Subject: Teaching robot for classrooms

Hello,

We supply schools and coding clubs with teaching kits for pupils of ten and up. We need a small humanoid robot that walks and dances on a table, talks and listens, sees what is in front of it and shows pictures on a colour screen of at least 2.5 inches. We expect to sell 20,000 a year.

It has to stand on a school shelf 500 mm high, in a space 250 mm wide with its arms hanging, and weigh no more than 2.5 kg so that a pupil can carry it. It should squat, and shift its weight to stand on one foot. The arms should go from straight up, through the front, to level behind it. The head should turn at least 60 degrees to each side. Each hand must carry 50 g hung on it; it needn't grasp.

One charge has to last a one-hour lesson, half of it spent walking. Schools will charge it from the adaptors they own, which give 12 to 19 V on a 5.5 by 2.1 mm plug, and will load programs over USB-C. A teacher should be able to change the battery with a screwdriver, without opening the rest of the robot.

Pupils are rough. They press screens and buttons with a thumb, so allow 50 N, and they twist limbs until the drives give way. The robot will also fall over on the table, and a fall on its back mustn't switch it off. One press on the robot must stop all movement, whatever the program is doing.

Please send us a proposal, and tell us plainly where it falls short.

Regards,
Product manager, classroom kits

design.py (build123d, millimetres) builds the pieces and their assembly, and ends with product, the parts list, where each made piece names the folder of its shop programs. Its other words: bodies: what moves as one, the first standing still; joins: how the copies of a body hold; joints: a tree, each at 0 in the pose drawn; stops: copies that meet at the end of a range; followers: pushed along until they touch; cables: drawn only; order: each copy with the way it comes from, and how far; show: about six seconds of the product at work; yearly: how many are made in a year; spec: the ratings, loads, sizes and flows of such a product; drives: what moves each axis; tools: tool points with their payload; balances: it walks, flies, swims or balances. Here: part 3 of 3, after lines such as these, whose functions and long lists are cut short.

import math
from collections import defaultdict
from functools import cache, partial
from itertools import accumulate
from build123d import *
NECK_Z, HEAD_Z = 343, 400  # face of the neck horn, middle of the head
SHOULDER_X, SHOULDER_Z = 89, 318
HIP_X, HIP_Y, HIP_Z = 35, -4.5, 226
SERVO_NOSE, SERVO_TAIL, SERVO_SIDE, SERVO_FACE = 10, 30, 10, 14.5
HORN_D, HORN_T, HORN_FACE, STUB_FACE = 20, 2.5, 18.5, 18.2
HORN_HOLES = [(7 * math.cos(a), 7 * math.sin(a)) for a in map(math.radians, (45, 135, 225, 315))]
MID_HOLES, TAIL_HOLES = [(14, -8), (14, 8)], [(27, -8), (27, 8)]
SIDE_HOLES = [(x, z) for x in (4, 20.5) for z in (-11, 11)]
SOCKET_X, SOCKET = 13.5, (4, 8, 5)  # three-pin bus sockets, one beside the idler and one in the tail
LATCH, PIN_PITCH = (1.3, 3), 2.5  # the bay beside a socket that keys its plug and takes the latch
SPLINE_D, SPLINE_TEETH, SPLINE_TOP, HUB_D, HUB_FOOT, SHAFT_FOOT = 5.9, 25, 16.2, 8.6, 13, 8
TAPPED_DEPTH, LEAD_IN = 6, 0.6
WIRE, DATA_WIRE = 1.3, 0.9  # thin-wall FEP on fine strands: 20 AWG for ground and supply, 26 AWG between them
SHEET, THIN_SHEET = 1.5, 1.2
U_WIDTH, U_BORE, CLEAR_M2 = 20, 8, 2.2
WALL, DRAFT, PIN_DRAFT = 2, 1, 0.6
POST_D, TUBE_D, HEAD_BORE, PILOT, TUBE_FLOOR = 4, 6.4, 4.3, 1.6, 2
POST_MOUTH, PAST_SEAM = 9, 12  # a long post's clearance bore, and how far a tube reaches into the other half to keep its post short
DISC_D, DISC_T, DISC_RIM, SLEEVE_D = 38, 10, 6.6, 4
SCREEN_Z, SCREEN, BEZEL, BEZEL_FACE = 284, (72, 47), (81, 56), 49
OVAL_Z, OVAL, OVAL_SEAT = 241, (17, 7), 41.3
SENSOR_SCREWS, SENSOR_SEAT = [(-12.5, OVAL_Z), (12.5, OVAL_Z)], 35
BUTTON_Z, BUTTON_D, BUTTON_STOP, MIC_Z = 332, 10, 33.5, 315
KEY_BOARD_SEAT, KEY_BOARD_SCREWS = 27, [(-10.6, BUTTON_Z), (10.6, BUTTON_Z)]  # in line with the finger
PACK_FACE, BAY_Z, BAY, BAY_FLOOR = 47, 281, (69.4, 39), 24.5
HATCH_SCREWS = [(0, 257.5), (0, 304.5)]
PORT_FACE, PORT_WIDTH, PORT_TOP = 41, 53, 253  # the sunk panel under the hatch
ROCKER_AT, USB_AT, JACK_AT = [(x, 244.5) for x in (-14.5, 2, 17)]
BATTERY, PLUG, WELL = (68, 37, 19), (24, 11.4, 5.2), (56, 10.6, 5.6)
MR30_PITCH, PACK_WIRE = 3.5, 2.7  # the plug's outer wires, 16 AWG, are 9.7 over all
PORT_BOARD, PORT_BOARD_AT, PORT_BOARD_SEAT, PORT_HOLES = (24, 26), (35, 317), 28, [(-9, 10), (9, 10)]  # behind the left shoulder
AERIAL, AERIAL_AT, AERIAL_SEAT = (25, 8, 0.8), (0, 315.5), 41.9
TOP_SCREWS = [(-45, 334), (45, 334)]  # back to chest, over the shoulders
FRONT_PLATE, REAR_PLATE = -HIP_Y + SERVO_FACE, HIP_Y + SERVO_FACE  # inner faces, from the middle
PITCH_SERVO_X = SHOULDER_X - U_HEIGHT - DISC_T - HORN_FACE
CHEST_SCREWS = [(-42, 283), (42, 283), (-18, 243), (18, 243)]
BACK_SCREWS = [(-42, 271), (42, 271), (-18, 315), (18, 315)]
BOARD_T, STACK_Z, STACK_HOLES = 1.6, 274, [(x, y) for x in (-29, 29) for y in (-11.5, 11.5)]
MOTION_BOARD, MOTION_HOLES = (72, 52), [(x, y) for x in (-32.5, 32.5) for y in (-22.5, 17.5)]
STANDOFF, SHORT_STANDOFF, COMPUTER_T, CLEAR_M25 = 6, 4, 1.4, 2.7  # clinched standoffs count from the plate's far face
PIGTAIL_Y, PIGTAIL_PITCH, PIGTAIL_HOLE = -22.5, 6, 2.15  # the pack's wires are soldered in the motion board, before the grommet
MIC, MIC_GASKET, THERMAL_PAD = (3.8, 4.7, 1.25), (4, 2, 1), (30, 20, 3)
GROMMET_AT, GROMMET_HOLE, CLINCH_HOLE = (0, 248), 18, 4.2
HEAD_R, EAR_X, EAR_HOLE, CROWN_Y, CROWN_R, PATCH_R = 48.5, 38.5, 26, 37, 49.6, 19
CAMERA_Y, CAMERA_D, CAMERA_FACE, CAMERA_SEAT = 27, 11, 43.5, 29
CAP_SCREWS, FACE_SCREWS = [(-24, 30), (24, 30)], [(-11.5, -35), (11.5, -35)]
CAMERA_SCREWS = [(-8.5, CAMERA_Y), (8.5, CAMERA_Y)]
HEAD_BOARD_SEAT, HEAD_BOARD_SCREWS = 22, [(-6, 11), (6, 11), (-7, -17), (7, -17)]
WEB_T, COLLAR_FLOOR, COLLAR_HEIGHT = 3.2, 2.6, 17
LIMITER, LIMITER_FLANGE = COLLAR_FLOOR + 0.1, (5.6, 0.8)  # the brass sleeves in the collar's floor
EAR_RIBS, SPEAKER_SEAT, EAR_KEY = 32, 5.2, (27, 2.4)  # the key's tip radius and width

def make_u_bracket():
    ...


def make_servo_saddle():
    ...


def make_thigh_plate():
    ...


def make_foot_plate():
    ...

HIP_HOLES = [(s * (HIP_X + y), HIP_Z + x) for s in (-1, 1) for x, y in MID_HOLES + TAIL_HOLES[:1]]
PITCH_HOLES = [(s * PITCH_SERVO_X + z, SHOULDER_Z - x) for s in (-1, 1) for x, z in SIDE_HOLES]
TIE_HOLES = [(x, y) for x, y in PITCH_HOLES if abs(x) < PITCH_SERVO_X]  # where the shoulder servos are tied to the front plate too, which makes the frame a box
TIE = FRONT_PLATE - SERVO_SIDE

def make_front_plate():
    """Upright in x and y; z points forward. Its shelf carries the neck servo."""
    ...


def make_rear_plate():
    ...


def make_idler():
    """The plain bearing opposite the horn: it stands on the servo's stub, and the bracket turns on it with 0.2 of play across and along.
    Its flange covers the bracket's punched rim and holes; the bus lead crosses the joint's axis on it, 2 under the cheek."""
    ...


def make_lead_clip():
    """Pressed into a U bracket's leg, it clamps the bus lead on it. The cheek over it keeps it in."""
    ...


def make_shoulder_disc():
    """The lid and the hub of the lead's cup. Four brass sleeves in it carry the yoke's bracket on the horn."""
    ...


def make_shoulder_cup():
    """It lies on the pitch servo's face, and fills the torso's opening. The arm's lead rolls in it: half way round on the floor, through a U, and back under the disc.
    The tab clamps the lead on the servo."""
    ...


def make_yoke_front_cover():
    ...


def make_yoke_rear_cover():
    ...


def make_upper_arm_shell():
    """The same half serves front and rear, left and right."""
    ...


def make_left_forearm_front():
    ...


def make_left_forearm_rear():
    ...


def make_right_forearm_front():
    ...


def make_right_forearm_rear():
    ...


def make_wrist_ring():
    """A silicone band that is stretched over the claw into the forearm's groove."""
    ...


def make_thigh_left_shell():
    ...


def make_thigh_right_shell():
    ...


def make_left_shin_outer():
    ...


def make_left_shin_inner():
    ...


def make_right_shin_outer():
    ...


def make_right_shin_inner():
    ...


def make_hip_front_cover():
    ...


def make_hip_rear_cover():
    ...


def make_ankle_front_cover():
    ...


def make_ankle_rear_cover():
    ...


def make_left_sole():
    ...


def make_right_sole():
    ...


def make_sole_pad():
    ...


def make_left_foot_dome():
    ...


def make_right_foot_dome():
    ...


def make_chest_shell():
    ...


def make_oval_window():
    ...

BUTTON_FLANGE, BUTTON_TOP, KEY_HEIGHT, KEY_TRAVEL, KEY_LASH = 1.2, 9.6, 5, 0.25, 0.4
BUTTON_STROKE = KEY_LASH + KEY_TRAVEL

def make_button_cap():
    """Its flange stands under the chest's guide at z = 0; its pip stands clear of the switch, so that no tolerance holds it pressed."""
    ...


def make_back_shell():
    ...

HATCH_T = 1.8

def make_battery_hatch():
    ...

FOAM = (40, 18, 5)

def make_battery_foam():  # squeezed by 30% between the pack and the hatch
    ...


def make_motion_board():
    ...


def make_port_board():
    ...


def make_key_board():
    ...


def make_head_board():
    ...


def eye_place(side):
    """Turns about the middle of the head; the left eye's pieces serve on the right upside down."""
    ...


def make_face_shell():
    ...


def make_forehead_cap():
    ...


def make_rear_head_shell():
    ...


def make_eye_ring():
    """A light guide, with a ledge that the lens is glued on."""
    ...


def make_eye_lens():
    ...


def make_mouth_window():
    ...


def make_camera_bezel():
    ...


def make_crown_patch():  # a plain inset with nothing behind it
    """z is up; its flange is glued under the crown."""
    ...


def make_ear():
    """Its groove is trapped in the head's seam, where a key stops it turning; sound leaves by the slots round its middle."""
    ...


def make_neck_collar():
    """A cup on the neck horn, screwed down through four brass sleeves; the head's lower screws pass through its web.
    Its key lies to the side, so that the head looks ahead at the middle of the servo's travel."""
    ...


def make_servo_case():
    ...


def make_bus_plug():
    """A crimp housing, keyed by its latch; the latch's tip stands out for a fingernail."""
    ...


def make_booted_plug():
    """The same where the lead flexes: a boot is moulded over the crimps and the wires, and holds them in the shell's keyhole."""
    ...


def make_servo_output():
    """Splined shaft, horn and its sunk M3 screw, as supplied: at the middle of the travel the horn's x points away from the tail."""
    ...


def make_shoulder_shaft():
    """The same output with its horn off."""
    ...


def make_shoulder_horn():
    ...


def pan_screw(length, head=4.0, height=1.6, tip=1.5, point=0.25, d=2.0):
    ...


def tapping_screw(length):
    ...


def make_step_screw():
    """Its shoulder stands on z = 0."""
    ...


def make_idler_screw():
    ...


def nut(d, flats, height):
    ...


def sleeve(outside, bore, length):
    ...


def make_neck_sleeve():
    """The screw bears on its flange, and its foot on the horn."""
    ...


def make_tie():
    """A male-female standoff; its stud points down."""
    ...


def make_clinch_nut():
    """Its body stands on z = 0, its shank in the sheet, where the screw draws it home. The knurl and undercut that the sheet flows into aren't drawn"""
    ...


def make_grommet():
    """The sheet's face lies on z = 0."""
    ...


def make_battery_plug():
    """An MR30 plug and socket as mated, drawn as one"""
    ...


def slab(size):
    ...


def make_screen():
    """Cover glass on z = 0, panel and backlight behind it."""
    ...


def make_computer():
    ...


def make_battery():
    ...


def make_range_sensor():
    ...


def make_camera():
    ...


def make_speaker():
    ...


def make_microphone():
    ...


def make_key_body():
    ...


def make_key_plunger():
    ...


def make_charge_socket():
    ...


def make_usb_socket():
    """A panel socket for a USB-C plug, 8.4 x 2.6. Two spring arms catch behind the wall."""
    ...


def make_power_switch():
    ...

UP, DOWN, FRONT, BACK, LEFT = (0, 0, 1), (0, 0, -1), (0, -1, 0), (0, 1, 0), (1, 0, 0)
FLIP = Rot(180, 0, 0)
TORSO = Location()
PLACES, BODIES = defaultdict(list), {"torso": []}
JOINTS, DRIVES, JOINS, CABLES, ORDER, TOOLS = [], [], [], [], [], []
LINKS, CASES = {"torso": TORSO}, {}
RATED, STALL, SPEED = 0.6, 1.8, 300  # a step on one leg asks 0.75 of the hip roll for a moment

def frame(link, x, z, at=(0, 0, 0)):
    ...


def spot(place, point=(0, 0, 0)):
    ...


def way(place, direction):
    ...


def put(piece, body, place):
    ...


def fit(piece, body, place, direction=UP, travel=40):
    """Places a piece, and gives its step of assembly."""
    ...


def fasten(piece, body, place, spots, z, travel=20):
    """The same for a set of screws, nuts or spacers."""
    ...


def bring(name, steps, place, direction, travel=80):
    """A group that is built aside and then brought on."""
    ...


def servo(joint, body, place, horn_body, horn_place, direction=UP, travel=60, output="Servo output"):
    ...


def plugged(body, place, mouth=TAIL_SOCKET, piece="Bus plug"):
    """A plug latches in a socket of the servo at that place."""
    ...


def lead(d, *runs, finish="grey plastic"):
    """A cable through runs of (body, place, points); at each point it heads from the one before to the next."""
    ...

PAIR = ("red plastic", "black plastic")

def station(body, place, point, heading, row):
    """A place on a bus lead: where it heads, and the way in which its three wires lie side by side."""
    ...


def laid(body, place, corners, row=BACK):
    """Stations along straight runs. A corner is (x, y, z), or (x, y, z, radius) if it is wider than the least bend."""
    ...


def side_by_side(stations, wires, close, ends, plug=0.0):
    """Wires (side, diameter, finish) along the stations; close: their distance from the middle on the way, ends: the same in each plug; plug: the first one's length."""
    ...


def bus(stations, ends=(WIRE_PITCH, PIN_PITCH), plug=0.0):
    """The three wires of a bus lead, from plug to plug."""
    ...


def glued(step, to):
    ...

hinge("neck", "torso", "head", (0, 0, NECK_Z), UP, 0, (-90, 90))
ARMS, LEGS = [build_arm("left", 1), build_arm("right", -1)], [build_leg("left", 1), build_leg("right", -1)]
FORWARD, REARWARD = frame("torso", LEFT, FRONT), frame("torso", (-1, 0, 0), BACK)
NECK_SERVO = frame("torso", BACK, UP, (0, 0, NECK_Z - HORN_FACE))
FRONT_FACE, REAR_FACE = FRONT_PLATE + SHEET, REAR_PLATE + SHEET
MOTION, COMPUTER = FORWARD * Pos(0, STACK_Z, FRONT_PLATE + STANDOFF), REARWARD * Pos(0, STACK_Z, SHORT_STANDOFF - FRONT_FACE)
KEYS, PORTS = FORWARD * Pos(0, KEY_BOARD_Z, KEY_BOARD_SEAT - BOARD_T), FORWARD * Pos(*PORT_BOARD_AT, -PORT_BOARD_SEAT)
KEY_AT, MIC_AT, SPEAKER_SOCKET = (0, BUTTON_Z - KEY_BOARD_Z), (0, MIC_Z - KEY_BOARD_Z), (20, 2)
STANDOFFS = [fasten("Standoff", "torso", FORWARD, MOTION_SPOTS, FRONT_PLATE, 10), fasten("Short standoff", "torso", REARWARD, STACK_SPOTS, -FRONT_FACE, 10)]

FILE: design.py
ORDER += [
    fit("Front plate", "torso", FORWARD * Pos(0, 0, FRONT_PLATE)),
    *[{**step, "from": [-v for v in step["from"]]} for step in STANDOFFS],  # pressed in from the far face
    fit("Grommet", "torso", FORWARD * Pos(*GROMMET_AT, FRONT_FACE), travel=10),
    servo("neck", "torso", NECK_SERVO, "head", NECK_SERVO * Rot(0, 0, 180)),
    plugged("torso", NECK_SERVO),
    fasten("Servo screw", "torso", NECK_SERVO * FLIP, MID_HOLES + TAIL_HOLES, SERVO_FACE + SHEET),
    *[step for leg in LEGS for step in leg[1]],
    fasten("Servo screw", "torso", FORWARD, HIP_HOLES, FRONT_FACE),
    glued(fit("Thermal pad", "torso", REARWARD * Pos(0, STACK_Z, -FRONT_PLATE)), "Front plate-1"),
    fit("Computer module", "torso", COMPUTER),
    fasten("Stack screw", "torso", COMPUTER, STACK_HOLES, COMPUTER_T),
    {"group": "rear frame", "steps": [
        fit("Rear plate", "torso", REARWARD * Pos(0, 0, REAR_PLATE)),
        fasten("Clinch nut", "torso", FORWARD, BACK_SCREWS, -REAR_PLATE, 5),
        fit("Grommet", "torso", REARWARD * Pos(*GROMMET_AT, REAR_FACE), travel=10),
        *[step for arm in ARMS for step in arm[1]],
        fasten("Servo screw", "torso", REARWARD, PITCH_HOLES, REAR_FACE),
        fasten("Tie", "torso", FORWARD, TIE_HOLES, SERVO_SIDE),
    ]},
    {"put": ["@rear frame"], "path": [[0, 0, -2.5], [0, 70, 0]]},
    fasten("Servo screw", "torso", REARWARD, HIP_HOLES, REAR_FACE),
    fasten("Bracket screw", "torso", FORWARD, TIE_HOLES, FRONT_FACE),
    fit("Motion board", "torso", MOTION),
    fasten("Stack screw", "torso", MOTION, MOTION_HOLES, BOARD_T),
]
JOINS += [[f"Clinch nut-{k}", "Rear plate-1", "press"] for k, _ in enumerate(BACK_SCREWS, 1)]
JOINS += [[copy, "Front plate-1", "press"] for step in STANDOFFS for copy in step["put"]]
ORDER += [step for limb in LEGS + ARMS for step in limb[2]]

# The chest and the back
KEY_STEP = {"put": [put("Key switch", "torso", KEYS * Pos(*KEY_AT, BOARD_T)), put("Key plunger", "key", KEYS * Pos(*KEY_AT, BOARD_T))], "from": list(FRONT), "travel": 10}
GASKET_STEP = glued(fit("Microphone gasket", "torso", KEYS * Pos(*MIC_AT, BOARD_T + MIC[2])), "Microphone-1")
CHEST = [
    fit("Chest shell", "torso", FORWARD),
    glued(fit("Screen", "torso", FORWARD * Pos(0, SCREEN_Z, BEZEL_FACE - 1.2)), "Chest shell-1"),
    glued(fit("Oval window", "torso", FORWARD * Pos(0, OVAL_Z, OVAL_SEAT)), "Chest shell-1"),
    fit("Range sensor", "torso", FORWARD * Pos(0, OVAL_Z, SENSOR_SEAT - BOARD_T), DOWN, 60),
    fasten("Short shell screw", "torso", REARWARD, SENSOR_SCREWS, BOARD_T - SENSOR_SEAT),
    fit("Button cap", "button", FORWARD * Pos(0, BUTTON_Z, BUTTON_STOP), DOWN, 60),
    *bring("keys", [fit("Key board", "torso", KEYS), KEY_STEP, fit("Microphone", "torso", KEYS * Pos(*MIC_AT, BOARD_T)), GASKET_STEP], KEYS, DOWN, 60),
    fasten("Short shell screw", "torso", REARWARD, KEY_BOARD_SCREWS, BOARD_T - KEY_BOARD_SEAT),
]
JOINS += [["Key switch-1", "Key board-1", "solder"], ["Microphone-1", "Key board-1", "solder"]]
JOINTS += [{"name": name, "type": "slide", "on": "torso", "moves": name, "at": [0, -BUTTON_STOP, BUTTON_Z], "axis": list(BACK), "range": [0, stroke]} for name, stroke in (("button", BUTTON_STROKE), ("key", KEY_TRAVEL))]
BACK_STEPS = [
    fit("Back shell", "torso", REARWARD),
    fit("Charge socket", "torso", REARWARD * Pos(*JACK_AT, PORT_FACE)),
    fit("Socket nut", "torso", REARWARD * Pos(*JACK_AT, PORT_FACE - WALL) * FLIP),
    fit("Power switch", "torso", REARWARD * Pos(*ROCKER_AT, PORT_FACE)),
    fit("USB socket", "torso", REARWARD * Pos(*USB_AT, PORT_FACE)),
    fit("Port board", "torso", PORTS, travel=60),
    fasten("Short shell screw", "torso", PORTS, PORT_HOLES, BOARD_T),
    glued(fit("Aerial", "torso", REARWARD * Pos(*AERIAL_AT, AERIAL_SEAT - AERIAL[2]), DOWN, 60), "Back shell-1"),
]
JOINS += [[copy, "Back shell-1", "snap"] for copy in ("Power switch-1", "USB socket-1")]  # the rocker's spring barbs aren't drawn
HATCH_STEPS = [fit("Battery hatch", "torso", REARWARD * Pos(0, 0, PACK_FACE)), glued(fit("Battery foam", "torso", REARWARD * Pos(0, BAY_Z, PACK_FACE - FOAM[2]), DOWN), "Battery hatch-1")]
ORDER += [
    *bring("chest", CHEST, FORWARD, UP, 120),
    fasten("Long shell screw", "torso", REARWARD, CHEST_SCREWS, -FRONT_PLATE, 60),
    *bring("back", BACK_STEPS, REARWARD, UP),
    fasten("Servo screw", "torso", REARWARD, BACK_SCREWS, REAR_FACE + TUBE_FLOOR, 50),
    fasten("Long shell screw", "torso", REARWARD, TOP_SCREWS, TUBE_FLOOR - PAST_SEAM, 70),
    fit("Battery plug", "torso", REARWARD * Pos(0, BAY_Z, BAY_FLOOR - WELL[2])),
    fit("Battery", "torso", REARWARD * Pos(0, BAY_Z, BAY_FLOOR)),
    *bring("hatch", HATCH_STEPS, REARWARD, UP, 30),
    fasten("Short shell screw", "torso", REARWARD, HATCH_SCREWS, PACK_FACE + HATCH_T),
]

# The head
FACE, NAPE = FORWARD * Pos(0, HEAD_Z, 0), REARWARD * Pos(0, HEAD_Z, 0)
HEAD_BOARD = FACE * Pos(0, 0, HEAD_BOARD_SEAT - BOARD_T)
FACE_STEPS = [
    fit("Face shell", "head", FACE),
    glued(fit("Mouth window", "head", FACE), "Face shell-1"),
    fit("Forehead cap", "head", FACE, (0, 1, 0)),
    glued(fit("Camera bezel", "head", FACE * Pos(0, CAMERA_Y, CAMERA_FACE - 1.5)), "Forehead cap-1"),
    fit("Camera", "head", FACE * Pos(0, CAMERA_Y, CAMERA_SEAT - BOARD_T), DOWN),
    fasten("Short shell screw", "head", NAPE, CAMERA_SCREWS, BOARD_T - CAMERA_SEAT),
    fit("Head board", "head", HEAD_BOARD, DOWN),
    fasten("Long shell screw", "head", NAPE, HEAD_BOARD_SCREWS, BOARD_T - HEAD_BOARD_SEAT, 30),
]
for k, s in enumerate((1, -1), 1):
    FACE_STEPS += [glued(fit("Eye ring", "head", FACE * eye_place(s)), "Face shell-1"), glued(fit("Eye lens", "head", FACE * eye_place(s)), f"Eye ring-{k}")]
    JOINS.append([f"Eye ring-{k}", "Forehead cap-1", "glue"])
    ear = frame("torso", UP, (s, 0, 0), (s * EAR_X, 0, HEAD_Z))
    FACE_STEPS += bring(f"ear {k}", [fit("Ear", "head", ear), glued(fit("Speaker", "head", ear * Pos(0, 0, SPEAKER_SEAT), DOWN), f"Ear-{k}")], FACE, DOWN, 50)
    for apart, colour in zip((-1, 1), PAIR):
        plug = [(s * SPEAKER_SOCKET[0] + apart, SPEAKER_SOCKET[1], HEAD_BOARD_SEAT - BOARD_T - depth) for depth in (2, 6)]
        lead(1, ("head", FACE, [*plug, *[(s * x, apart * y, 9) for x, y in ((25, 5), (33, 8), (40.5, 8))]]), finish=colour)
NAPE_STEPS = [fit("Rear head shell", "head", NAPE), glued(fit("Crown patch", "head", Pos(0, 0, HEAD_Z), FRONT, 50), "Rear head shell-1")]
COLLAR_STEPS = [fit("Neck collar", "head", LINKS["head"]), fasten("Neck sleeve", "head", LINKS["head"], HORN_HOLES, 0, 30)]
JOINS += [[copy, "Neck collar-1", "press"] for copy in COLLAR_STEPS[1]["put"]]
ORDER += [
    *bring("collar", COLLAR_STEPS, LINKS["head"], UP, 40),
    fasten("Servo screw", "head", LINKS["head"], HORN_HOLES, LIMITER + LIMITER_FLANGE[1], 40),
    *bring("face", FACE_STEPS, FACE, UP),
    *bring("nape", NAPE_STEPS, NAPE, UP),
    fasten("Shell screw", "head", NAPE, CAP_SCREWS, TUBE_FLOOR - PAST_SEAM, 60),
    fasten("Yoke screw", "head", NAPE, FACE_SCREWS, WEB_T / 2 + TUBE_FLOOR, 60),
]

# Supply rails
#   VBAT    2S lithium-ion pack, 7.2 V, 2.8 Ah, 35 A, with protection and thermistor; MR30 plug in the bay (30 A peak), 16 AWG pigtail, 2 oz planes.
#           A servo takes 2 A at stall from 7.4 V; all 17 at once draw 29 A through the 0.064 ohm of pack and wires, and leave 5.6 V for the converter.
#   LIMBS   VBAT behind a fuse and a soft-starting P-channel switch each: a leg 10 A at stall (10 A fuse, MR30), an arm 6 A (8 A fuse, MR30), the neck 2 A (3 A fuse, XH)
#   VIN     VBAT behind a 3 A fuse, the rocker, a diode and 220 uF, which ride out the servos' dips
#   +5V     step-down converter from VIN, 2 A: computer module, screen, camera, eye and mouth lights, speakers
#   +3V3    regulator from +5V, 0.1 A: controller, stop latch, motion sensor, bus buffer, range sensor, key board
#   CHARGE  any 12 to 19 V adaptor on the jack; behind a fuse, a diode and a surge clamp the port board's charger gives the pack 1 A up to 8.4 V, ends by its timer, and waits while the thermistor is outside 0 to 40 C
# Each servo has its own H-bridge and potentiometer, no brake, and two sockets that are joined through. When its supply is cut, a charged capacitor
# holds the bridge's two low switches on, which shorts the motor. Five chains of 17 plug-in leads (ground, data, supply) run from socket to socket,
# without a splice. A lead that crosses a joint is held by its plug's boot on the servo, and by a clip or a cover's bridge on the bracket.
# Plugs and 20 AWG bear 8 A for good; a leg's five servos, all stalled, draw 8 A through pack and leads, for the 2 s until their overload cut-outs act:
#   "left leg", "right leg": hip roll, hip pitch, knee, ankle pitch, ankle roll;  "left arm", "right arm": shoulder pitch, shoulder roll, elbow;  "neck"
# The chest button arms the servos' supply while it is off. Pressed while it is on, or unplugged, it cuts all five switches through a latch that the controller can't set.
# "keys": chest button and digital microphone;  "range": infrared sensor;  "head": lights and speakers;  "computer": 5 V, serial line, sound and microphone;
# "ports": rocker, charge current and thermistor; with the computer's USB lead it ends in one plug on the port board
# No plug on the port board enters another's socket: "frame" is an eight-way PH, "panel" (jack and rocker) a four-way PH, "usb" a five-way ZH with the shield
SOCKETS = {  # the middle of each socket's pins on the motion board, and where its mouth looks: UP is forward
    "left leg": (17.2, -5, LEFT), "right leg": (-17.2, -5, (-1, 0, 0)), "left arm": (20, 12.75, (0, 1, 0)), "right arm": (-20, 12.75, (0, 1, 0)),
    "neck": (21.5, 7.6, UP), "head": (0, 22.6, UP), "keys": (-4.7, 16.4, UP), "range": (6.6, 16.4, UP), "computer": (19, -21.8, UP), "ports": (-23, -21.8, UP),
    "battery": (0, PIGTAIL_Y, DOWN),
}  # fmt: skip
PORT_SOCKETS = {"frame": (0, -9), "usb": (-5.6, -3.2), "panel": (5.6, -3.2)}


def service_bow(offset):
    """Up, down and up again behind the rear plate; the offset sets a lead beside the others."""
    x, y, r, top, low = 7.2, REAR_FACE + 3, 7.2, 296, 256
    corners = [(x + offset, y, low), (x + offset, y, top - offset, r - offset), (x + 2 * r - offset, y, top - offset, r - offset)]
    corners += [(x + 2 * r - offset, y, low - offset, r + offset), (x + 4 * r + offset, y, low - offset, r + offset), (x + 4 * r + offset, y, 282)]
    points = [point for _, point, *_ in laid("torso", TORSO, corners)]
    return ("torso", TORSO, [tuple(b) for a, b in zip([Vector()] + points, points) if (b - a).length > 0.5])


def from_socket(name, d, *points, then=(), pair=False, bow=None):
    """A lead from its upright plug on the motion board. A pair runs as a red and a black strand side by side."""
    plug = [(*SOCKETS[name][:2], BOARD_T + reach) for reach in (2, 8)]
    for side, finish in zip((-1, 1), PAIR) if pair else [(0, "grey plastic")]:
        runs = [(body, place, [(x + side * d / 2, y, z) for x, y, z in spots]) for body, place, spots in [("torso", MOTION, plug), ("torso", TORSO, points), *then]]
        lead(d, *runs[:2], *([service_bow(bow + side * d / 2)] if bow else []), *runs[2:], finish=finish)


def feed(name, s, pitch, reach, *corners):
    """A chain's first lead, from its socket on the motion board; corners are given for the robot's left. Its plug ends at that reach, and isn't drawn"""
    x, y, mouth = SOCKETS[name]
    inside, start = [spot(MOTION, Vector(x, y, BOARD_T + 2.7) + Vector(mouth) * k) for k in (0, reach)]
    row = way(MOTION, LEFT if mouth == UP else Vector(mouth).cross(Vector(UP)))
    bus([station("torso", TORSO, inside, way(MOTION, mouth), row), *laid("torso", TORSO, [start, *[(s * x, *rest) for x, *rest in corners]], row)], (pitch, PIN_PITCH), reach)


PLUG_LEVEL, LEG_FEED_Z, ARM_FEED_Z = -FRONT_PLATE - STANDOFF - BOARD_T - 2.7, STACK_Z + SOCKETS["left leg"][1], SHOULDER_Z - SOCKET_X
for side, s in (("left", 1), ("right", -1)):
    feed(f"{side} leg", s, MR30_PITCH, 18, (42, PLUG_LEVEL, LEG_FEED_Z, 5), (46, -20, LEG_FEED_Z, 6), (46, HIP_Y, LEG_FEED_Z), (HIP_X, HIP_Y, LEG_FEED_Z, 6.8), (HIP_X, HIP_Y, HIP_Z + SERVO_TAIL - 1))
    feed(f"{side} arm", s, MR30_PITCH, 18, (20, PLUG_LEVEL, 310, 4.4), (19.4, -22, 309.4, 8), (15, -11, ARM_FEED_Z, 8), (15, 0, ARM_FEED_Z, 7), (PITCH_SERVO_X - SERVO_FACE + 1, 0, ARM_FEED_Z))
NECK_FEED_Z = NECK_Z - HORN_FACE
feed("neck", 1, PIN_PITCH, 5, (21.5, -39.5, 281.6, 4.6), (21.5, -39.5, 300, 8), (19, -33, 318, 8), (15.4, -20, NECK_FEED_Z, 8), (15.4, 38, NECK_FEED_Z, 7.5), (0, 38, NECK_FEED_Z, 7.5), (0, SERVO_TAIL - 1, NECK_FEED_Z))
UP_THE_NECK = ("head", LINKS["head"], [(0, -12, 7), (0, -10, 24), (0, -4, 38), (0, 4, 49), (0, -1, 58), (0, -10, 55), (0, -17, 52)])  # with a bow for the neck's turn
from_socket("head", 1.7, (-2, -37, 300.5), (-6, -31, 304), (-8, -24, 305.5), (-8, -22.6, 312), (-5, -15.5, 325), (0, -12, 338), then=[UP_THE_NECK], pair=True)
# The chest's three leads lie in loops behind the screen, and are plugged in with the chest held 90 off
from_socket("keys", 1.4, (-5, -39, 286), (-6, -39.5, 262), (-11, -39.5, 256), (-16, -39.5, 262), (-13, -40.5, 290), (-4, -40.5, 300), (3, -36, 304.5), (3, -25, 305), (1, -22.4, 311), (0, -16.5, 317), (0, -17.5, 322), (0, -21.5, 323), pair=True)
from_socket("range", 1.6, (6, -39, 286), (4, -39.5, 268), (8, -39.5, 262), (12, -39.5, 268), (12, -41, 288), (16, -41, 293), (20, -41, 288), (16, -40.5, 262), (6, -36, 253), (-3, -30.5, 247.5), (-9.5, -26, 243.5), (-8, -28.5, 239.5), (-6, BOARD_T - SENSOR_SEAT, 239.5))
FLAT_CABLE = [(26, 5.2 - BEZEL_FACE, 298), (26, -42.6, 292), (26, -42.4, 266), (26, -40.8, 262), (26, -39.2, 266), (27, -39, 298), (31, -32, 309), (38, -23, 310), (39, -15.5, 305), (35, -14.5, 296), (27, -13.7, 291.5), (20, -13.5, 288.5)]
lead(0.3, ("torso", TORSO, FLAT_CABLE), finish="#b8741a plastic")


def port_plug(name, x=0.0):
    """Into a socket of the port board, from below."""
    at = PORT_SOCKETS[name]
    return ("torso", PORTS, [(at[0] + x, at[1] + y, z) for y, z in ((-7, 13), (-2, 12.4), (0, 9), (0, 3))])


# Every lead from the frame to the back shell has a service bow: they are plugged in with the shell held 80 off, and it can be laid aside with them on.
# The pack's pigtail has its bow between the plates. The thermistor's thin wire lies between its two heavy ones, and isn't drawn
PLUG_Y, UNDER_WELL, PIGTAIL_Z = BAY_FLOOR - WELL[2] + PLUG[2] / 2, 15.6, STACK_Z + PIGTAIL_Y
PACK_WIRES = [(side, PACK_WIRE, colour) for side, colour in zip((-1, 1), PAIR)]
PACK_PITCH, PACK_BEND = (PACK_WIRE + DATA_WIRE) / 2, 3 * PACK_WIRE + 0.1
PACK_SWERVE = PACK_BEND + PACK_PITCH
PACK_BOW = [(0, y, z, PACK_BEND) for y, z in ((-9.4, PIGTAIL_Z), (-9.4, 296), (7, 296), (7, 280), (-5.5, 249.3))]
TO_WELL = [(-24, UNDER_WELL, 254.6), (-35.2, UNDER_WELL, 258, PACK_SWERVE), (-35.2, UNDER_WELL, BAY_Z, PACK_SWERVE + 1), (-20.4, UNDER_WELL, BAY_Z, PACK_BEND), (-15.4, PLUG_Y, BAY_Z, PACK_BEND), (1 - PLUG[0] / 2, PLUG_Y, BAY_Z)]
PIGTAIL = laid("torso", TORSO, [(0, -FRONT_PLATE - STANDOFF, PIGTAIL_Z), *PACK_BOW, (0, 17.7, 249.3, PACK_SWERVE), (-10, 17.7, 250.8)], LEFT) + laid("torso", TORSO, TO_WELL, (0.3, 0, 1))
side_by_side(PIGTAIL, PACK_WIRES, PACK_PITCH, (PIGTAIL_PITCH / 2, MR30_PITCH))
side_by_side(laid("torso", TORSO, [(PLUG[0] / 2 - 1, PLUG_Y, BAY_Z), (21, PLUG_Y, BAY_Z, PACK_BEND), (25, BAY_FLOOR + 0.3, BAY_Z)], DOWN), PACK_WIRES, MR30_PITCH, (MR30_PITCH, MR30_PITCH))
for apart, colour in zip((-1, 1), PAIR):
    for at, depth, pitch, x in ((ROCKER_AT, 17.1, 7, 2), (JACK_AT, 13, 4, -2)):
        lug, y = apart * pitch / 2 - at[0], PORT_FACE - depth
        run = [(lug, y, at[1]), (lug + 1, y - 4, at[1] + 1), (26, 19 - x / 2, 252 + apart), (35 - apart, 19 - x / 2, 263), (35.5 - apart, 18 - x / 2, 294)]
        lead(1.3, ("torso", TORSO, run), port_plug("panel", x - apart), finish=colour)
lead(2, ("torso", TORSO, [(-USB_AT[0], PORT_FACE - 11, USB_AT[1]), (-USB_AT[0], 25, 246), (8, 21, 255), (26, 20, 264), (32, 20, 276), (32, 19.5, 294)]), port_plug("usb"), finish="black plastic")
from_socket("ports", 1.5, (-20, -37, 250), (-13, -32, 248.5), (-7, -28, 245.5), (-3, -23, 244.5), (-2, -10, 244.5), (-1, 9, 244.2), (0.5, 14.5, 244.8), (4.2, 16.3, 249.5), then=[port_plug("frame", -3)], pair=True, bow=-1.9)
lead(2, ("torso", TORSO, [(9, -13.5, 259.5), (9, -12.5, 255), (6, -4, 249), (4, 5, 246), (4, 12, 246), (6.6, 15.6, 249.6)]), service_bow(0.7), port_plug("frame", 0.5), finish="black plastic")  # the computer's USB lead
from_socket("computer", 1.8, (16.5, -38.3, 251), (12.5, -36.5, 249.5), (10, -32, 248), (7, -28, 245.5), (3, -23, 245), (3.4, -17, 245.5), (5.6, -13.5, 252), (5.4, -13.5, 259.5), pair=True)
AERIAL_BOW = [(-22, 15.5, 326), (-27, 15, 314), (-27.5, 15, 298), (-37, 15.5, 288.5), (-46, 17, 298), (-44, 21, 316), (-33, 29, 324)]  # behind the right shoulder
AERIAL_LEAD = [(-6, -12.2, 287.5), (-7, -8.5, 293), (-11.5, 2, 299), (-13.4, 6, 308), (-13.4, 6.5, 319), (-15.5, 11, 326), *AERIAL_BOW, (-21, 33, 323), (-12, 36, 320), (-9, AERIAL_SEAT - AERIAL[2], AERIAL_AT[1])]
lead(1.1, ("torso", TORSO, AERIAL_LEAD), finish="black plastic")  # coaxial, with a U.FL plug at each end
lead(
    1.5,
    ("torso", TORSO, [(-12, -13.5, 288.5), (-17, -12.5, 296), (-20.4, -11.8, 305), (-16, -13, 316), (-3, -13.8, 326), (3.6, -11.8, 338)]),
    ("head", LINKS["head"], [(3.6, -11.8, 7), (5, -7, 30), (7, 12, 56), (5, 2, 76), (2, -14, 83), (0, -23, 84), (0, BOARD_T - CAMERA_SEAT, 84)]),
    finish="black plastic",
)  # the camera's lead

# ---- The pieces

WHITE, RED, SMOKED = "#f1f1f3 plastic", "#c8181c plastic", "#141416 plastic"
MADE = {
    **{name: ("ABS", WHITE) for name in (
        "Chest shell", "Back shell", "Battery hatch", "Face shell", "Rear head shell", "Ear", "Neck collar", "Upper arm shell", "Left forearm front", "Left forearm rear",
        "Right forearm front", "Right forearm rear", "Thigh left shell", "Thigh right shell", "Left foot dome", "Right foot dome")},
    **{name: ("ABS", RED) for name in (
        "Forehead cap", "Shoulder disc", "Shoulder cup", "Yoke front cover", "Yoke rear cover", "Hip front cover", "Hip rear cover", "Left shin inner", "Left shin outer",
        "Right shin inner", "Right shin outer", "Ankle front cover", "Ankle rear cover", "Left sole", "Right sole")},
    **{name: ("PC", SMOKED) for name in ("Eye lens", "Mouth window", "Camera bezel", "Oval window")},
    "U bracket": ("aluminium 6061-T6", "aluminium"),  # bent as T4, then aged
    **{name: ("aluminium 5052-H32", "aluminium") for name in ("Servo saddle", "Thigh plate", "Foot plate", "Front plate", "Rear plate")},
    **{name: ("FR4", "green") for name in ("Motion board", "Port board", "Key board", "Head board")},
    "Crown patch": ("PC", "#55555a plastic"), "Eye ring": ("PC", "#c9d3e2 plastic"), "Button cap": ("ABS", "#d4d4da plastic"), "Idler": ("acetal (POM)", "white plastic"),
    "Lead clip": ("acetal (POM)", "white plastic"), "Wrist ring": ("silicone", "black rubber"), "Sole pad": ("rubber", "#a01418 plastic"), "Battery foam": ("foam", "dark grey plastic"),
}  # fmt: skip


def tapped(d, pitch, start, end):
    return {"male": False, "d": d, "pitch": pitch, "from": list(start), "to": list(end)}


def male(d, pitch, length):
    return {**tapped(d, pitch, (0, 0, 0), (0, 0, -length)), "male": True}


SERVO = "two-shaft bus servo 40 x 20 x 37, 7.4 V 2 A, metal gears 275:1, steel shaft in two ball bearings, 1.8 N m, 300 deg, two 8 A sockets, motor shorted while unpowered, with horn"
CASE_THREADS = [tapped(3, 0.5, (0, 0, -STUB_FACE), (0, 0, 7 - STUB_FACE))]
CASE_THREADS += [tapped(2, 0.4, (x, y, s * SERVO_FACE), (x, y, s * (SERVO_FACE - TAPPED_DEPTH))) for s in (-1, 1) for x, y in MID_HOLES + TAIL_HOLES]
CASE_THREADS += [tapped(2, 0.4, (x, s * SERVO_SIDE, z), (x, s * (SERVO_SIDE - TAPPED_DEPTH), z)) for s in (-1, 1) for x, z in SIDE_HOLES]
HORN_THREADS = [tapped(2, 0.4, (x, y, HORN_FACE), (x, y, HORN_FACE - HORN_T)) for x, y in HORN_HOLES]
KEY = "tactile switch 6 x 6 x 5, surface mount, 1.6 N"


def unit(name, finish, material, grams, **more):
    return {"bought": name, "finish": finish, "material": material, "grams": grams, **more}


# Every machine screw has a nylon locking patch on its thread; threads and patches aren't drawn
BOUGHT = {
    "Servo case": unit(SERVO, "black plastic", "pa6, glass-filled", 51, threads=CASE_THREADS),
    "Servo output": unit(SERVO, "aluminium", "aluminium", 4, threads=HORN_THREADS),
    "Shoulder shaft": unit(SERVO, "steel", "steel", 1.3, threads=[tapped(3, 0.5, (0, 0, SPLINE_TOP), (0, 0, SHAFT_FOOT + 1))]),
    "Shoulder horn": unit("aluminium horn, 20 across, for a 25-tooth spline of 5.9, four M2 holes on 14", "aluminium", "aluminium", 2.2, threads=HORN_THREADS),
    "Bus plug": unit("three-pole latching crimp plug, 2.5 pitch, 8 A, on its made-up lead", "white plastic", "pa6", 0.25),
    "Booted plug": unit("three-pole latching crimp plug with moulded strain relief, 2.5 pitch, 8 A, on its made-up lead", "grey plastic", "pa6", 0.35),
    "Screen": unit("wide colour TFT display 2.8 inch, with cover glass 72 x 47, 5 V 0.5 W", "black", "glass", 30),
    "Computer module": unit("quad-core computer module 65 x 30 with Wi-Fi and Bluetooth on a U.FL socket, USB, PDM microphone input and audio amplifier, 5 V 2 W", "green", "FR4", 12),
    "Battery": unit("lithium-ion battery pack 2S 18650, 7.2 V 2.8 Ah, 35 A, with protection board and 10k thermistor", "blue plastic", "cells in shrink sleeve", 98),
    "Range sensor": unit("infrared proximity sensor module 30 x 10, 3.3 V 0.1 W", "black plastic", "FR4", 2),
    "Camera": unit("camera module 2 MP, 22 x 10, 5 V 0.4 W", "black plastic", "FR4", 2),
    "Speaker": unit("flat mylar speaker, 40 across, 8 ohm 1 W", "steel", "steel", 9),
    "Microphone": unit("digital MEMS microphone MP45DT02, top port, 3.3 V", "steel", "FR4", 0.05),
    "Microphone gasket": unit("self-adhesive foam washer 4 x 2 x 1", "black rubber", "foam", 0.002),
    "Thermal pad": unit("silicone thermal gap pad 30 x 20 x 3, 2 W/mK, adhesive", "grey rubber", "silicone", 4),
    "Aerial": unit("self-adhesive 2.4 GHz board antenna 25 x 8 with U.FL socket", "black plastic", "FR4", 0.4),
    "USB socket": unit("USB-C panel socket, snap-in for a 13.6 x 5.6 hole, with shielded four-wire lead on a five-way ZH plug, 5 V", "black plastic", "pa6", 2),
    "Key switch": unit(KEY, "black plastic", "pa6", 0.25),
    "Key plunger": unit(KEY, "grey plastic", "pom", 0.03),
    "Battery plug": unit("MR30 in-line connector pair, three poles, 15 A, 30 A peak", "yellow plastic", "pa6", 2.5),
    "Tie": unit("male-female hexagon standoff M2 x 9 + 3, 4 across flats, brass", "brass", "brass", 1, threads=[tapped(2, 0.4, (0, 0, TIE), (0, 0, TIE - 5)), male(2, 0.4, 3)]),
    "Step screw": unit("pan head step screw M2 x 5, shoulder 3 x 1.4, head 4.5, cross recess, zinc-plated steel", "steel", "steel", 0.32, threads=[male(2, 0.4, 5)]),
    "Clinch nut": unit("self-clinching nut M2 for a 4.2 hole, zinc-plated steel", "steel", "steel", 0.4, threads=[tapped(2, 0.4, (0, 0, -0.9), (0, 0, 1.5))]),
    "Grommet": unit("rubber grommet for a 18 mm hole, 18 x 14, 1.5 mm panel", "black rubber", "rubber", 1.56, flexible=True),
    "Sleeve": unit("knurled compression limiter for M2, 4 x 2.2 x 10, brass", "brass", "brass", 0.75),
    "Neck sleeve": unit("knurled compression limiter for M2, 4 x 2.2 x 2.7, with a flange 5.6 x 0.8, brass", "brass", "brass", 0.34),
    **{name: {"bought": size} for name, size in {
        "Horn screw": "ISO7045 M2x4", "Bracket screw": "ISO7045 M2x5", "Servo screw": "ISO7045 M2x6", "Shoulder screw": "ISO7045 M2x14", "Stack screw": "ISO7045 M2.5x5",
        "Idler screw": "ISO10642 M3x8", "Nut": "ISO4032 M2", "Short shell screw": "TAPPING 2x6", "Shell screw": "TAPPING 2x8", "Long shell screw": "TAPPING 2x16",
        "Yoke screw": "TAPPING 2x20", "Standoff": "STANDOFF M2.5x6", "Short standoff": "STANDOFF M2.5x4",
        "Charge socket": "JACK 5.5x2.1", "Socket nut": "ISO4035 M8x1", "Power switch": "SWITCH rocker"}.items()},
}  # fmt: skip


LOADS = [  # a thumb on the button and the screen, and limbs forced until their servos give way
    {"joint": "button", "newtons": 50},
    {"on": "Screen-1", "newtons": 50, "way": list(BACK), "at": [0, -BEZEL_FACE, SCREEN_Z]},
    *[{"joint": f"left {name}", "newton_metres": STALL} for name in ("shoulder pitch", "elbow", "hip roll", "knee", "ankle roll")],
]


def copies(name, piece):
    return [piece.moved(place) for place in PLACES[name]]


def both(**angles):
    """The same move on the left and on the right."""
    return {f"{side} {joint.replace('_', ' ')}": angle for side in ("left", "right") for joint, angle in angles.items()}


ON_THE_LEFT_FOOT = {f"{side} {joint} roll": angle for side, angle in (("left", -10), ("right", 10)) for joint in ("hip", "ankle")}  # both soles stay where they stand
# Computer, screen and lights take 4.5 W. The servos take 0.6 A in all while it stands, and 3.2 A while it walks (ten at a mean of 0.25 N m, 0.28 A each).
# The pack's 20 Wh last 43 minutes of walking, or an hour of a lesson that is half walking.
STANDING_W, WALKING_W = 9, 28


if __name__ == "__main__":
    assembly = Compound(children=[
        *copies("Chest shell", make_chest_shell()),  # Chest shell
        *copies("Back shell", make_back_shell()),  # Back shell
        *copies("Battery hatch", make_battery_hatch()),  # Battery hatch
        *copies("Face shell", make_face_shell()),  # Face shell
        *copies("Rear head shell", make_rear_head_shell()),  # Rear head shell
        *copies("Ear", make_ear()),  # Ear
        *copies("Neck collar", make_neck_collar()),  # Neck collar
        *copies("Upper arm shell", make_upper_arm_shell()),  # Upper arm shell
        *copies("Left forearm front", make_left_forearm_front()),  # Left forearm front
        *copies("Left forearm rear", make_left_forearm_rear()),  # Left forearm rear
        *copies("Right forearm front", make_right_forearm_front()),  # Right forearm front
        *copies("Right forearm rear", make_right_forearm_rear()),  # Right forearm rear
        *copies("Thigh left shell", make_thigh_left_shell()),  # Thigh left shell
        *copies("Thigh right shell", make_thigh_right_shell()),  # Thigh right shell
        *copies("Left foot dome", make_left_foot_dome()),  # Left foot dome
        *copies("Right foot dome", make_right_foot_dome()),  # Right foot dome
        *copies("Forehead cap", make_forehead_cap()),  # Forehead cap
        *copies("Shoulder disc", make_shoulder_disc()),  # Shoulder disc
        *copies("Shoulder cup", make_shoulder_cup()),  # Shoulder cup
        *copies("Yoke front cover", make_yoke_front_cover()),  # Yoke front cover
        *copies("Yoke rear cover", make_yoke_rear_cover()),  # Yoke rear cover
        *copies("Hip front cover", make_hip_front_cover()),  # Hip front cover
        *copies("Hip rear cover", make_hip_rear_cover()),  # Hip rear cover
        *copies("Left shin inner", make_left_shin_inner()),  # Left shin inner
        *copies("Left shin outer", make_left_shin_outer()),  # Left shin outer
        *copies("Right shin inner", make_right_shin_inner()),  # Right shin inner
        *copies("Right shin outer", make_right_shin_outer()),  # Right shin outer
        *copies("Ankle front cover", make_ankle_front_cover()),  # Ankle front cover
        *copies("Ankle rear cover", make_ankle_rear_cover()),  # Ankle rear cover
        *copies("Left sole", make_left_sole()),  # Left sole
        *copies("Right sole", make_right_sole()),  # Right sole
        *copies("Eye lens", make_eye_lens()),  # Eye lens
        *copies("Mouth window", make_mouth_window()),  # Mouth window
        *copies("Camera bezel", make_camera_bezel()),  # Camera bezel
        *copies("Oval window", make_oval_window()),  # Oval window
        *copies("U bracket", make_u_bracket()),  # U bracket
        *copies("Servo saddle", make_servo_saddle()),  # Servo saddle
        *copies("Thigh plate", make_thigh_plate()),  # Thigh plate
        *copies("Foot plate", make_foot_plate()),  # Foot plate
        *copies("Front plate", make_front_plate()),  # Front plate
        *copies("Rear plate", make_rear_plate()),  # Rear plate
        *copies("Motion board", make_motion_board()),  # Motion board
        *copies("Port board", make_port_board()),  # Port board
        *copies("Key board", make_key_board()),  # Key board
        *copies("Head board", make_head_board()),  # Head board
        *copies("Crown patch", make_crown_patch()),  # Crown patch
        *copies("Eye ring", make_eye_ring()),  # Eye ring
        *copies("Button cap", make_button_cap()),  # Button cap
        *copies("Idler", make_idler()),  # Idler
        *copies("Lead clip", make_lead_clip()),  # Lead clip
        *copies("Wrist ring", make_wrist_ring()),  # Wrist ring
        *copies("Sole pad", make_sole_pad()),  # Sole pad
        *copies("Battery foam", make_battery_foam()),  # Battery foam
        *copies("Servo case", make_servo_case()),  # Servo case
        *copies("Servo output", make_servo_output()),  # Servo output
        *copies("Shoulder shaft", make_shoulder_shaft()),  # Shoulder shaft
        *copies("Shoulder horn", make_shoulder_horn()),  # Shoulder horn
        *copies("Bus plug", make_bus_plug()),  # Bus plug
        *copies("Booted plug", make_booted_plug()),  # Booted plug
        *copies("Screen", make_screen()),  # Screen
        *copies("Computer module", make_computer()),  # Computer module
        *copies("Battery", make_battery()),  # Battery
        *copies("Range sensor", make_range_sensor()),  # Range sensor
        *copies("Camera", make_camera()),  # Camera
        *copies("Speaker", make_speaker()),  # Speaker
        *copies("Microphone", make_microphone()),  # Microphone
        *copies("Key switch", make_key_body()),  # Key switch
        *copies("Key plunger", make_key_plunger()),  # Key plunger
        *copies("Battery plug", make_battery_plug()),  # Battery plug
        *copies("USB socket", make_usb_socket()),  # USB socket
        *copies("Aerial", slab(AERIAL)),  # Aerial
        *copies("Thermal pad", slab(THERMAL_PAD)),  # Thermal pad
        *copies("Microphone gasket", sleeve(*MIC_GASKET)),  # Microphone gasket
        *copies("Standoff", sleeve(CLINCH_HOLE, 2.5, STANDOFF)),  # Standoff
        *copies("Short standoff", sleeve(CLINCH_HOLE, 2.5, SHORT_STANDOFF)),  # Short standoff
        *copies("Tie", make_tie()),  # Tie
        *copies("Clinch nut", make_clinch_nut()),  # Clinch nut
        *copies("Grommet", make_grommet()),  # Grommet
        *copies("Sleeve", sleeve(SLEEVE_D, CLEAR_M2, DISC_T)),  # Sleeve
        *copies("Neck sleeve", make_neck_sleeve()),  # Neck sleeve
        *copies("Step screw", make_step_screw()),  # Step screw
        *copies("Horn screw", pan_screw(4)),  # Horn screw
        *copies("Bracket screw", pan_screw(5)),  # Bracket screw
        *copies("Servo screw", pan_screw(6)),  # Servo screw
        *copies("Shoulder screw", pan_screw(14)),  # Shoulder screw
        *copies("Stack screw", pan_screw(5, 5, 2.1, 1.9, 0.3, 2.5)),  # Stack screw
        *copies("Idler screw", make_idler_screw()),  # Idler screw
        *copies("Nut", nut(2, 4, 1.6)),  # Nut
        *copies("Short shell screw", tapping_screw(6)),  # Short shell screw
        *copies("Shell screw", tapping_screw(8)),  # Shell screw
        *copies("Long shell screw", tapping_screw(16)),  # Long shell screw
        *copies("Yoke screw", tapping_screw(20)),  # Yoke screw
        *copies("Charge socket", make_charge_socket()),  # Charge socket
        *copies("Socket nut", nut(8, 13, 4)),  # Socket nut
        *copies("Power switch", make_power_switch()),  # Power switch
    ])  # fmt: skip

product = {
    "name": "Educational humanoid robot",
    "yearly": 20000,
    "pieces": {**{name: {"folder": name.lower().replace(" ", "_"), "material": material, "finish": finish} for name, (material, finish) in MADE.items()}, **BOUGHT},
    "bodies": BODIES,
    "joins": JOINS,
    "joints": JOINTS,
    "stops": [{"joint": "button", "at": 0, "between": ["Button cap-1", "Chest shell-1"]}, {"joint": "key", "at": KEY_TRAVEL, "between": ["Key plunger-1", "Key switch-1"]}],
    "followers": [{"joint": "key", "between": ["Key plunger-1", "Button cap-1"], "toward": -1}],  # the switch's own dome returns it
    "drives": DRIVES,
    "tools": TOOLS,  # the claws don't close: the load is what hangs in them
    "balances": True,
    "cables": CABLES,
    "order": ORDER,
    "show": [
        {"move": {"button": BUTTON_STROKE}, "seconds": 0.2},
        {"move": {"button": 0, "neck": 50, **both(shoulder_pitch=105, shoulder_roll=20, elbow=-45)}, "seconds": 1},
        {"move": {"neck": -50, **both(shoulder_pitch=30, shoulder_roll=-35, elbow=-20, hip_pitch=35, knee=65, ankle_pitch=30)}, "seconds": 1},
        {"move": {"neck": 0, **both(shoulder_pitch=-40, shoulder_roll=45, elbow=40, hip_pitch=0, knee=0, ankle_pitch=0), **ON_THE_LEFT_FOOT}, "seconds": 1.1},
        {"move": {"neck": -60, **both(shoulder_pitch=20, elbow=-45), "left ankle roll": -17, "right hip roll": 25, "right ankle roll": 32, "right hip pitch": 36, "right knee": 68, "right ankle pitch": 32}, "seconds": 1},
        {"move": {"neck": 0, **both(hip_pitch=0, knee=0, ankle_pitch=0), **ON_THE_LEFT_FOOT}, "seconds": 0.9},
        {"move": both(shoulder_pitch=0, shoulder_roll=0, elbow=0, hip_roll=0, ankle_roll=0), "seconds": 0.9},
    ],
    "spec": {"grams": 2100, "volts": 7.4, "watts": (STANDING_W + WALKING_W) / 2, "run_hours": 1, "loads": LOADS},
}
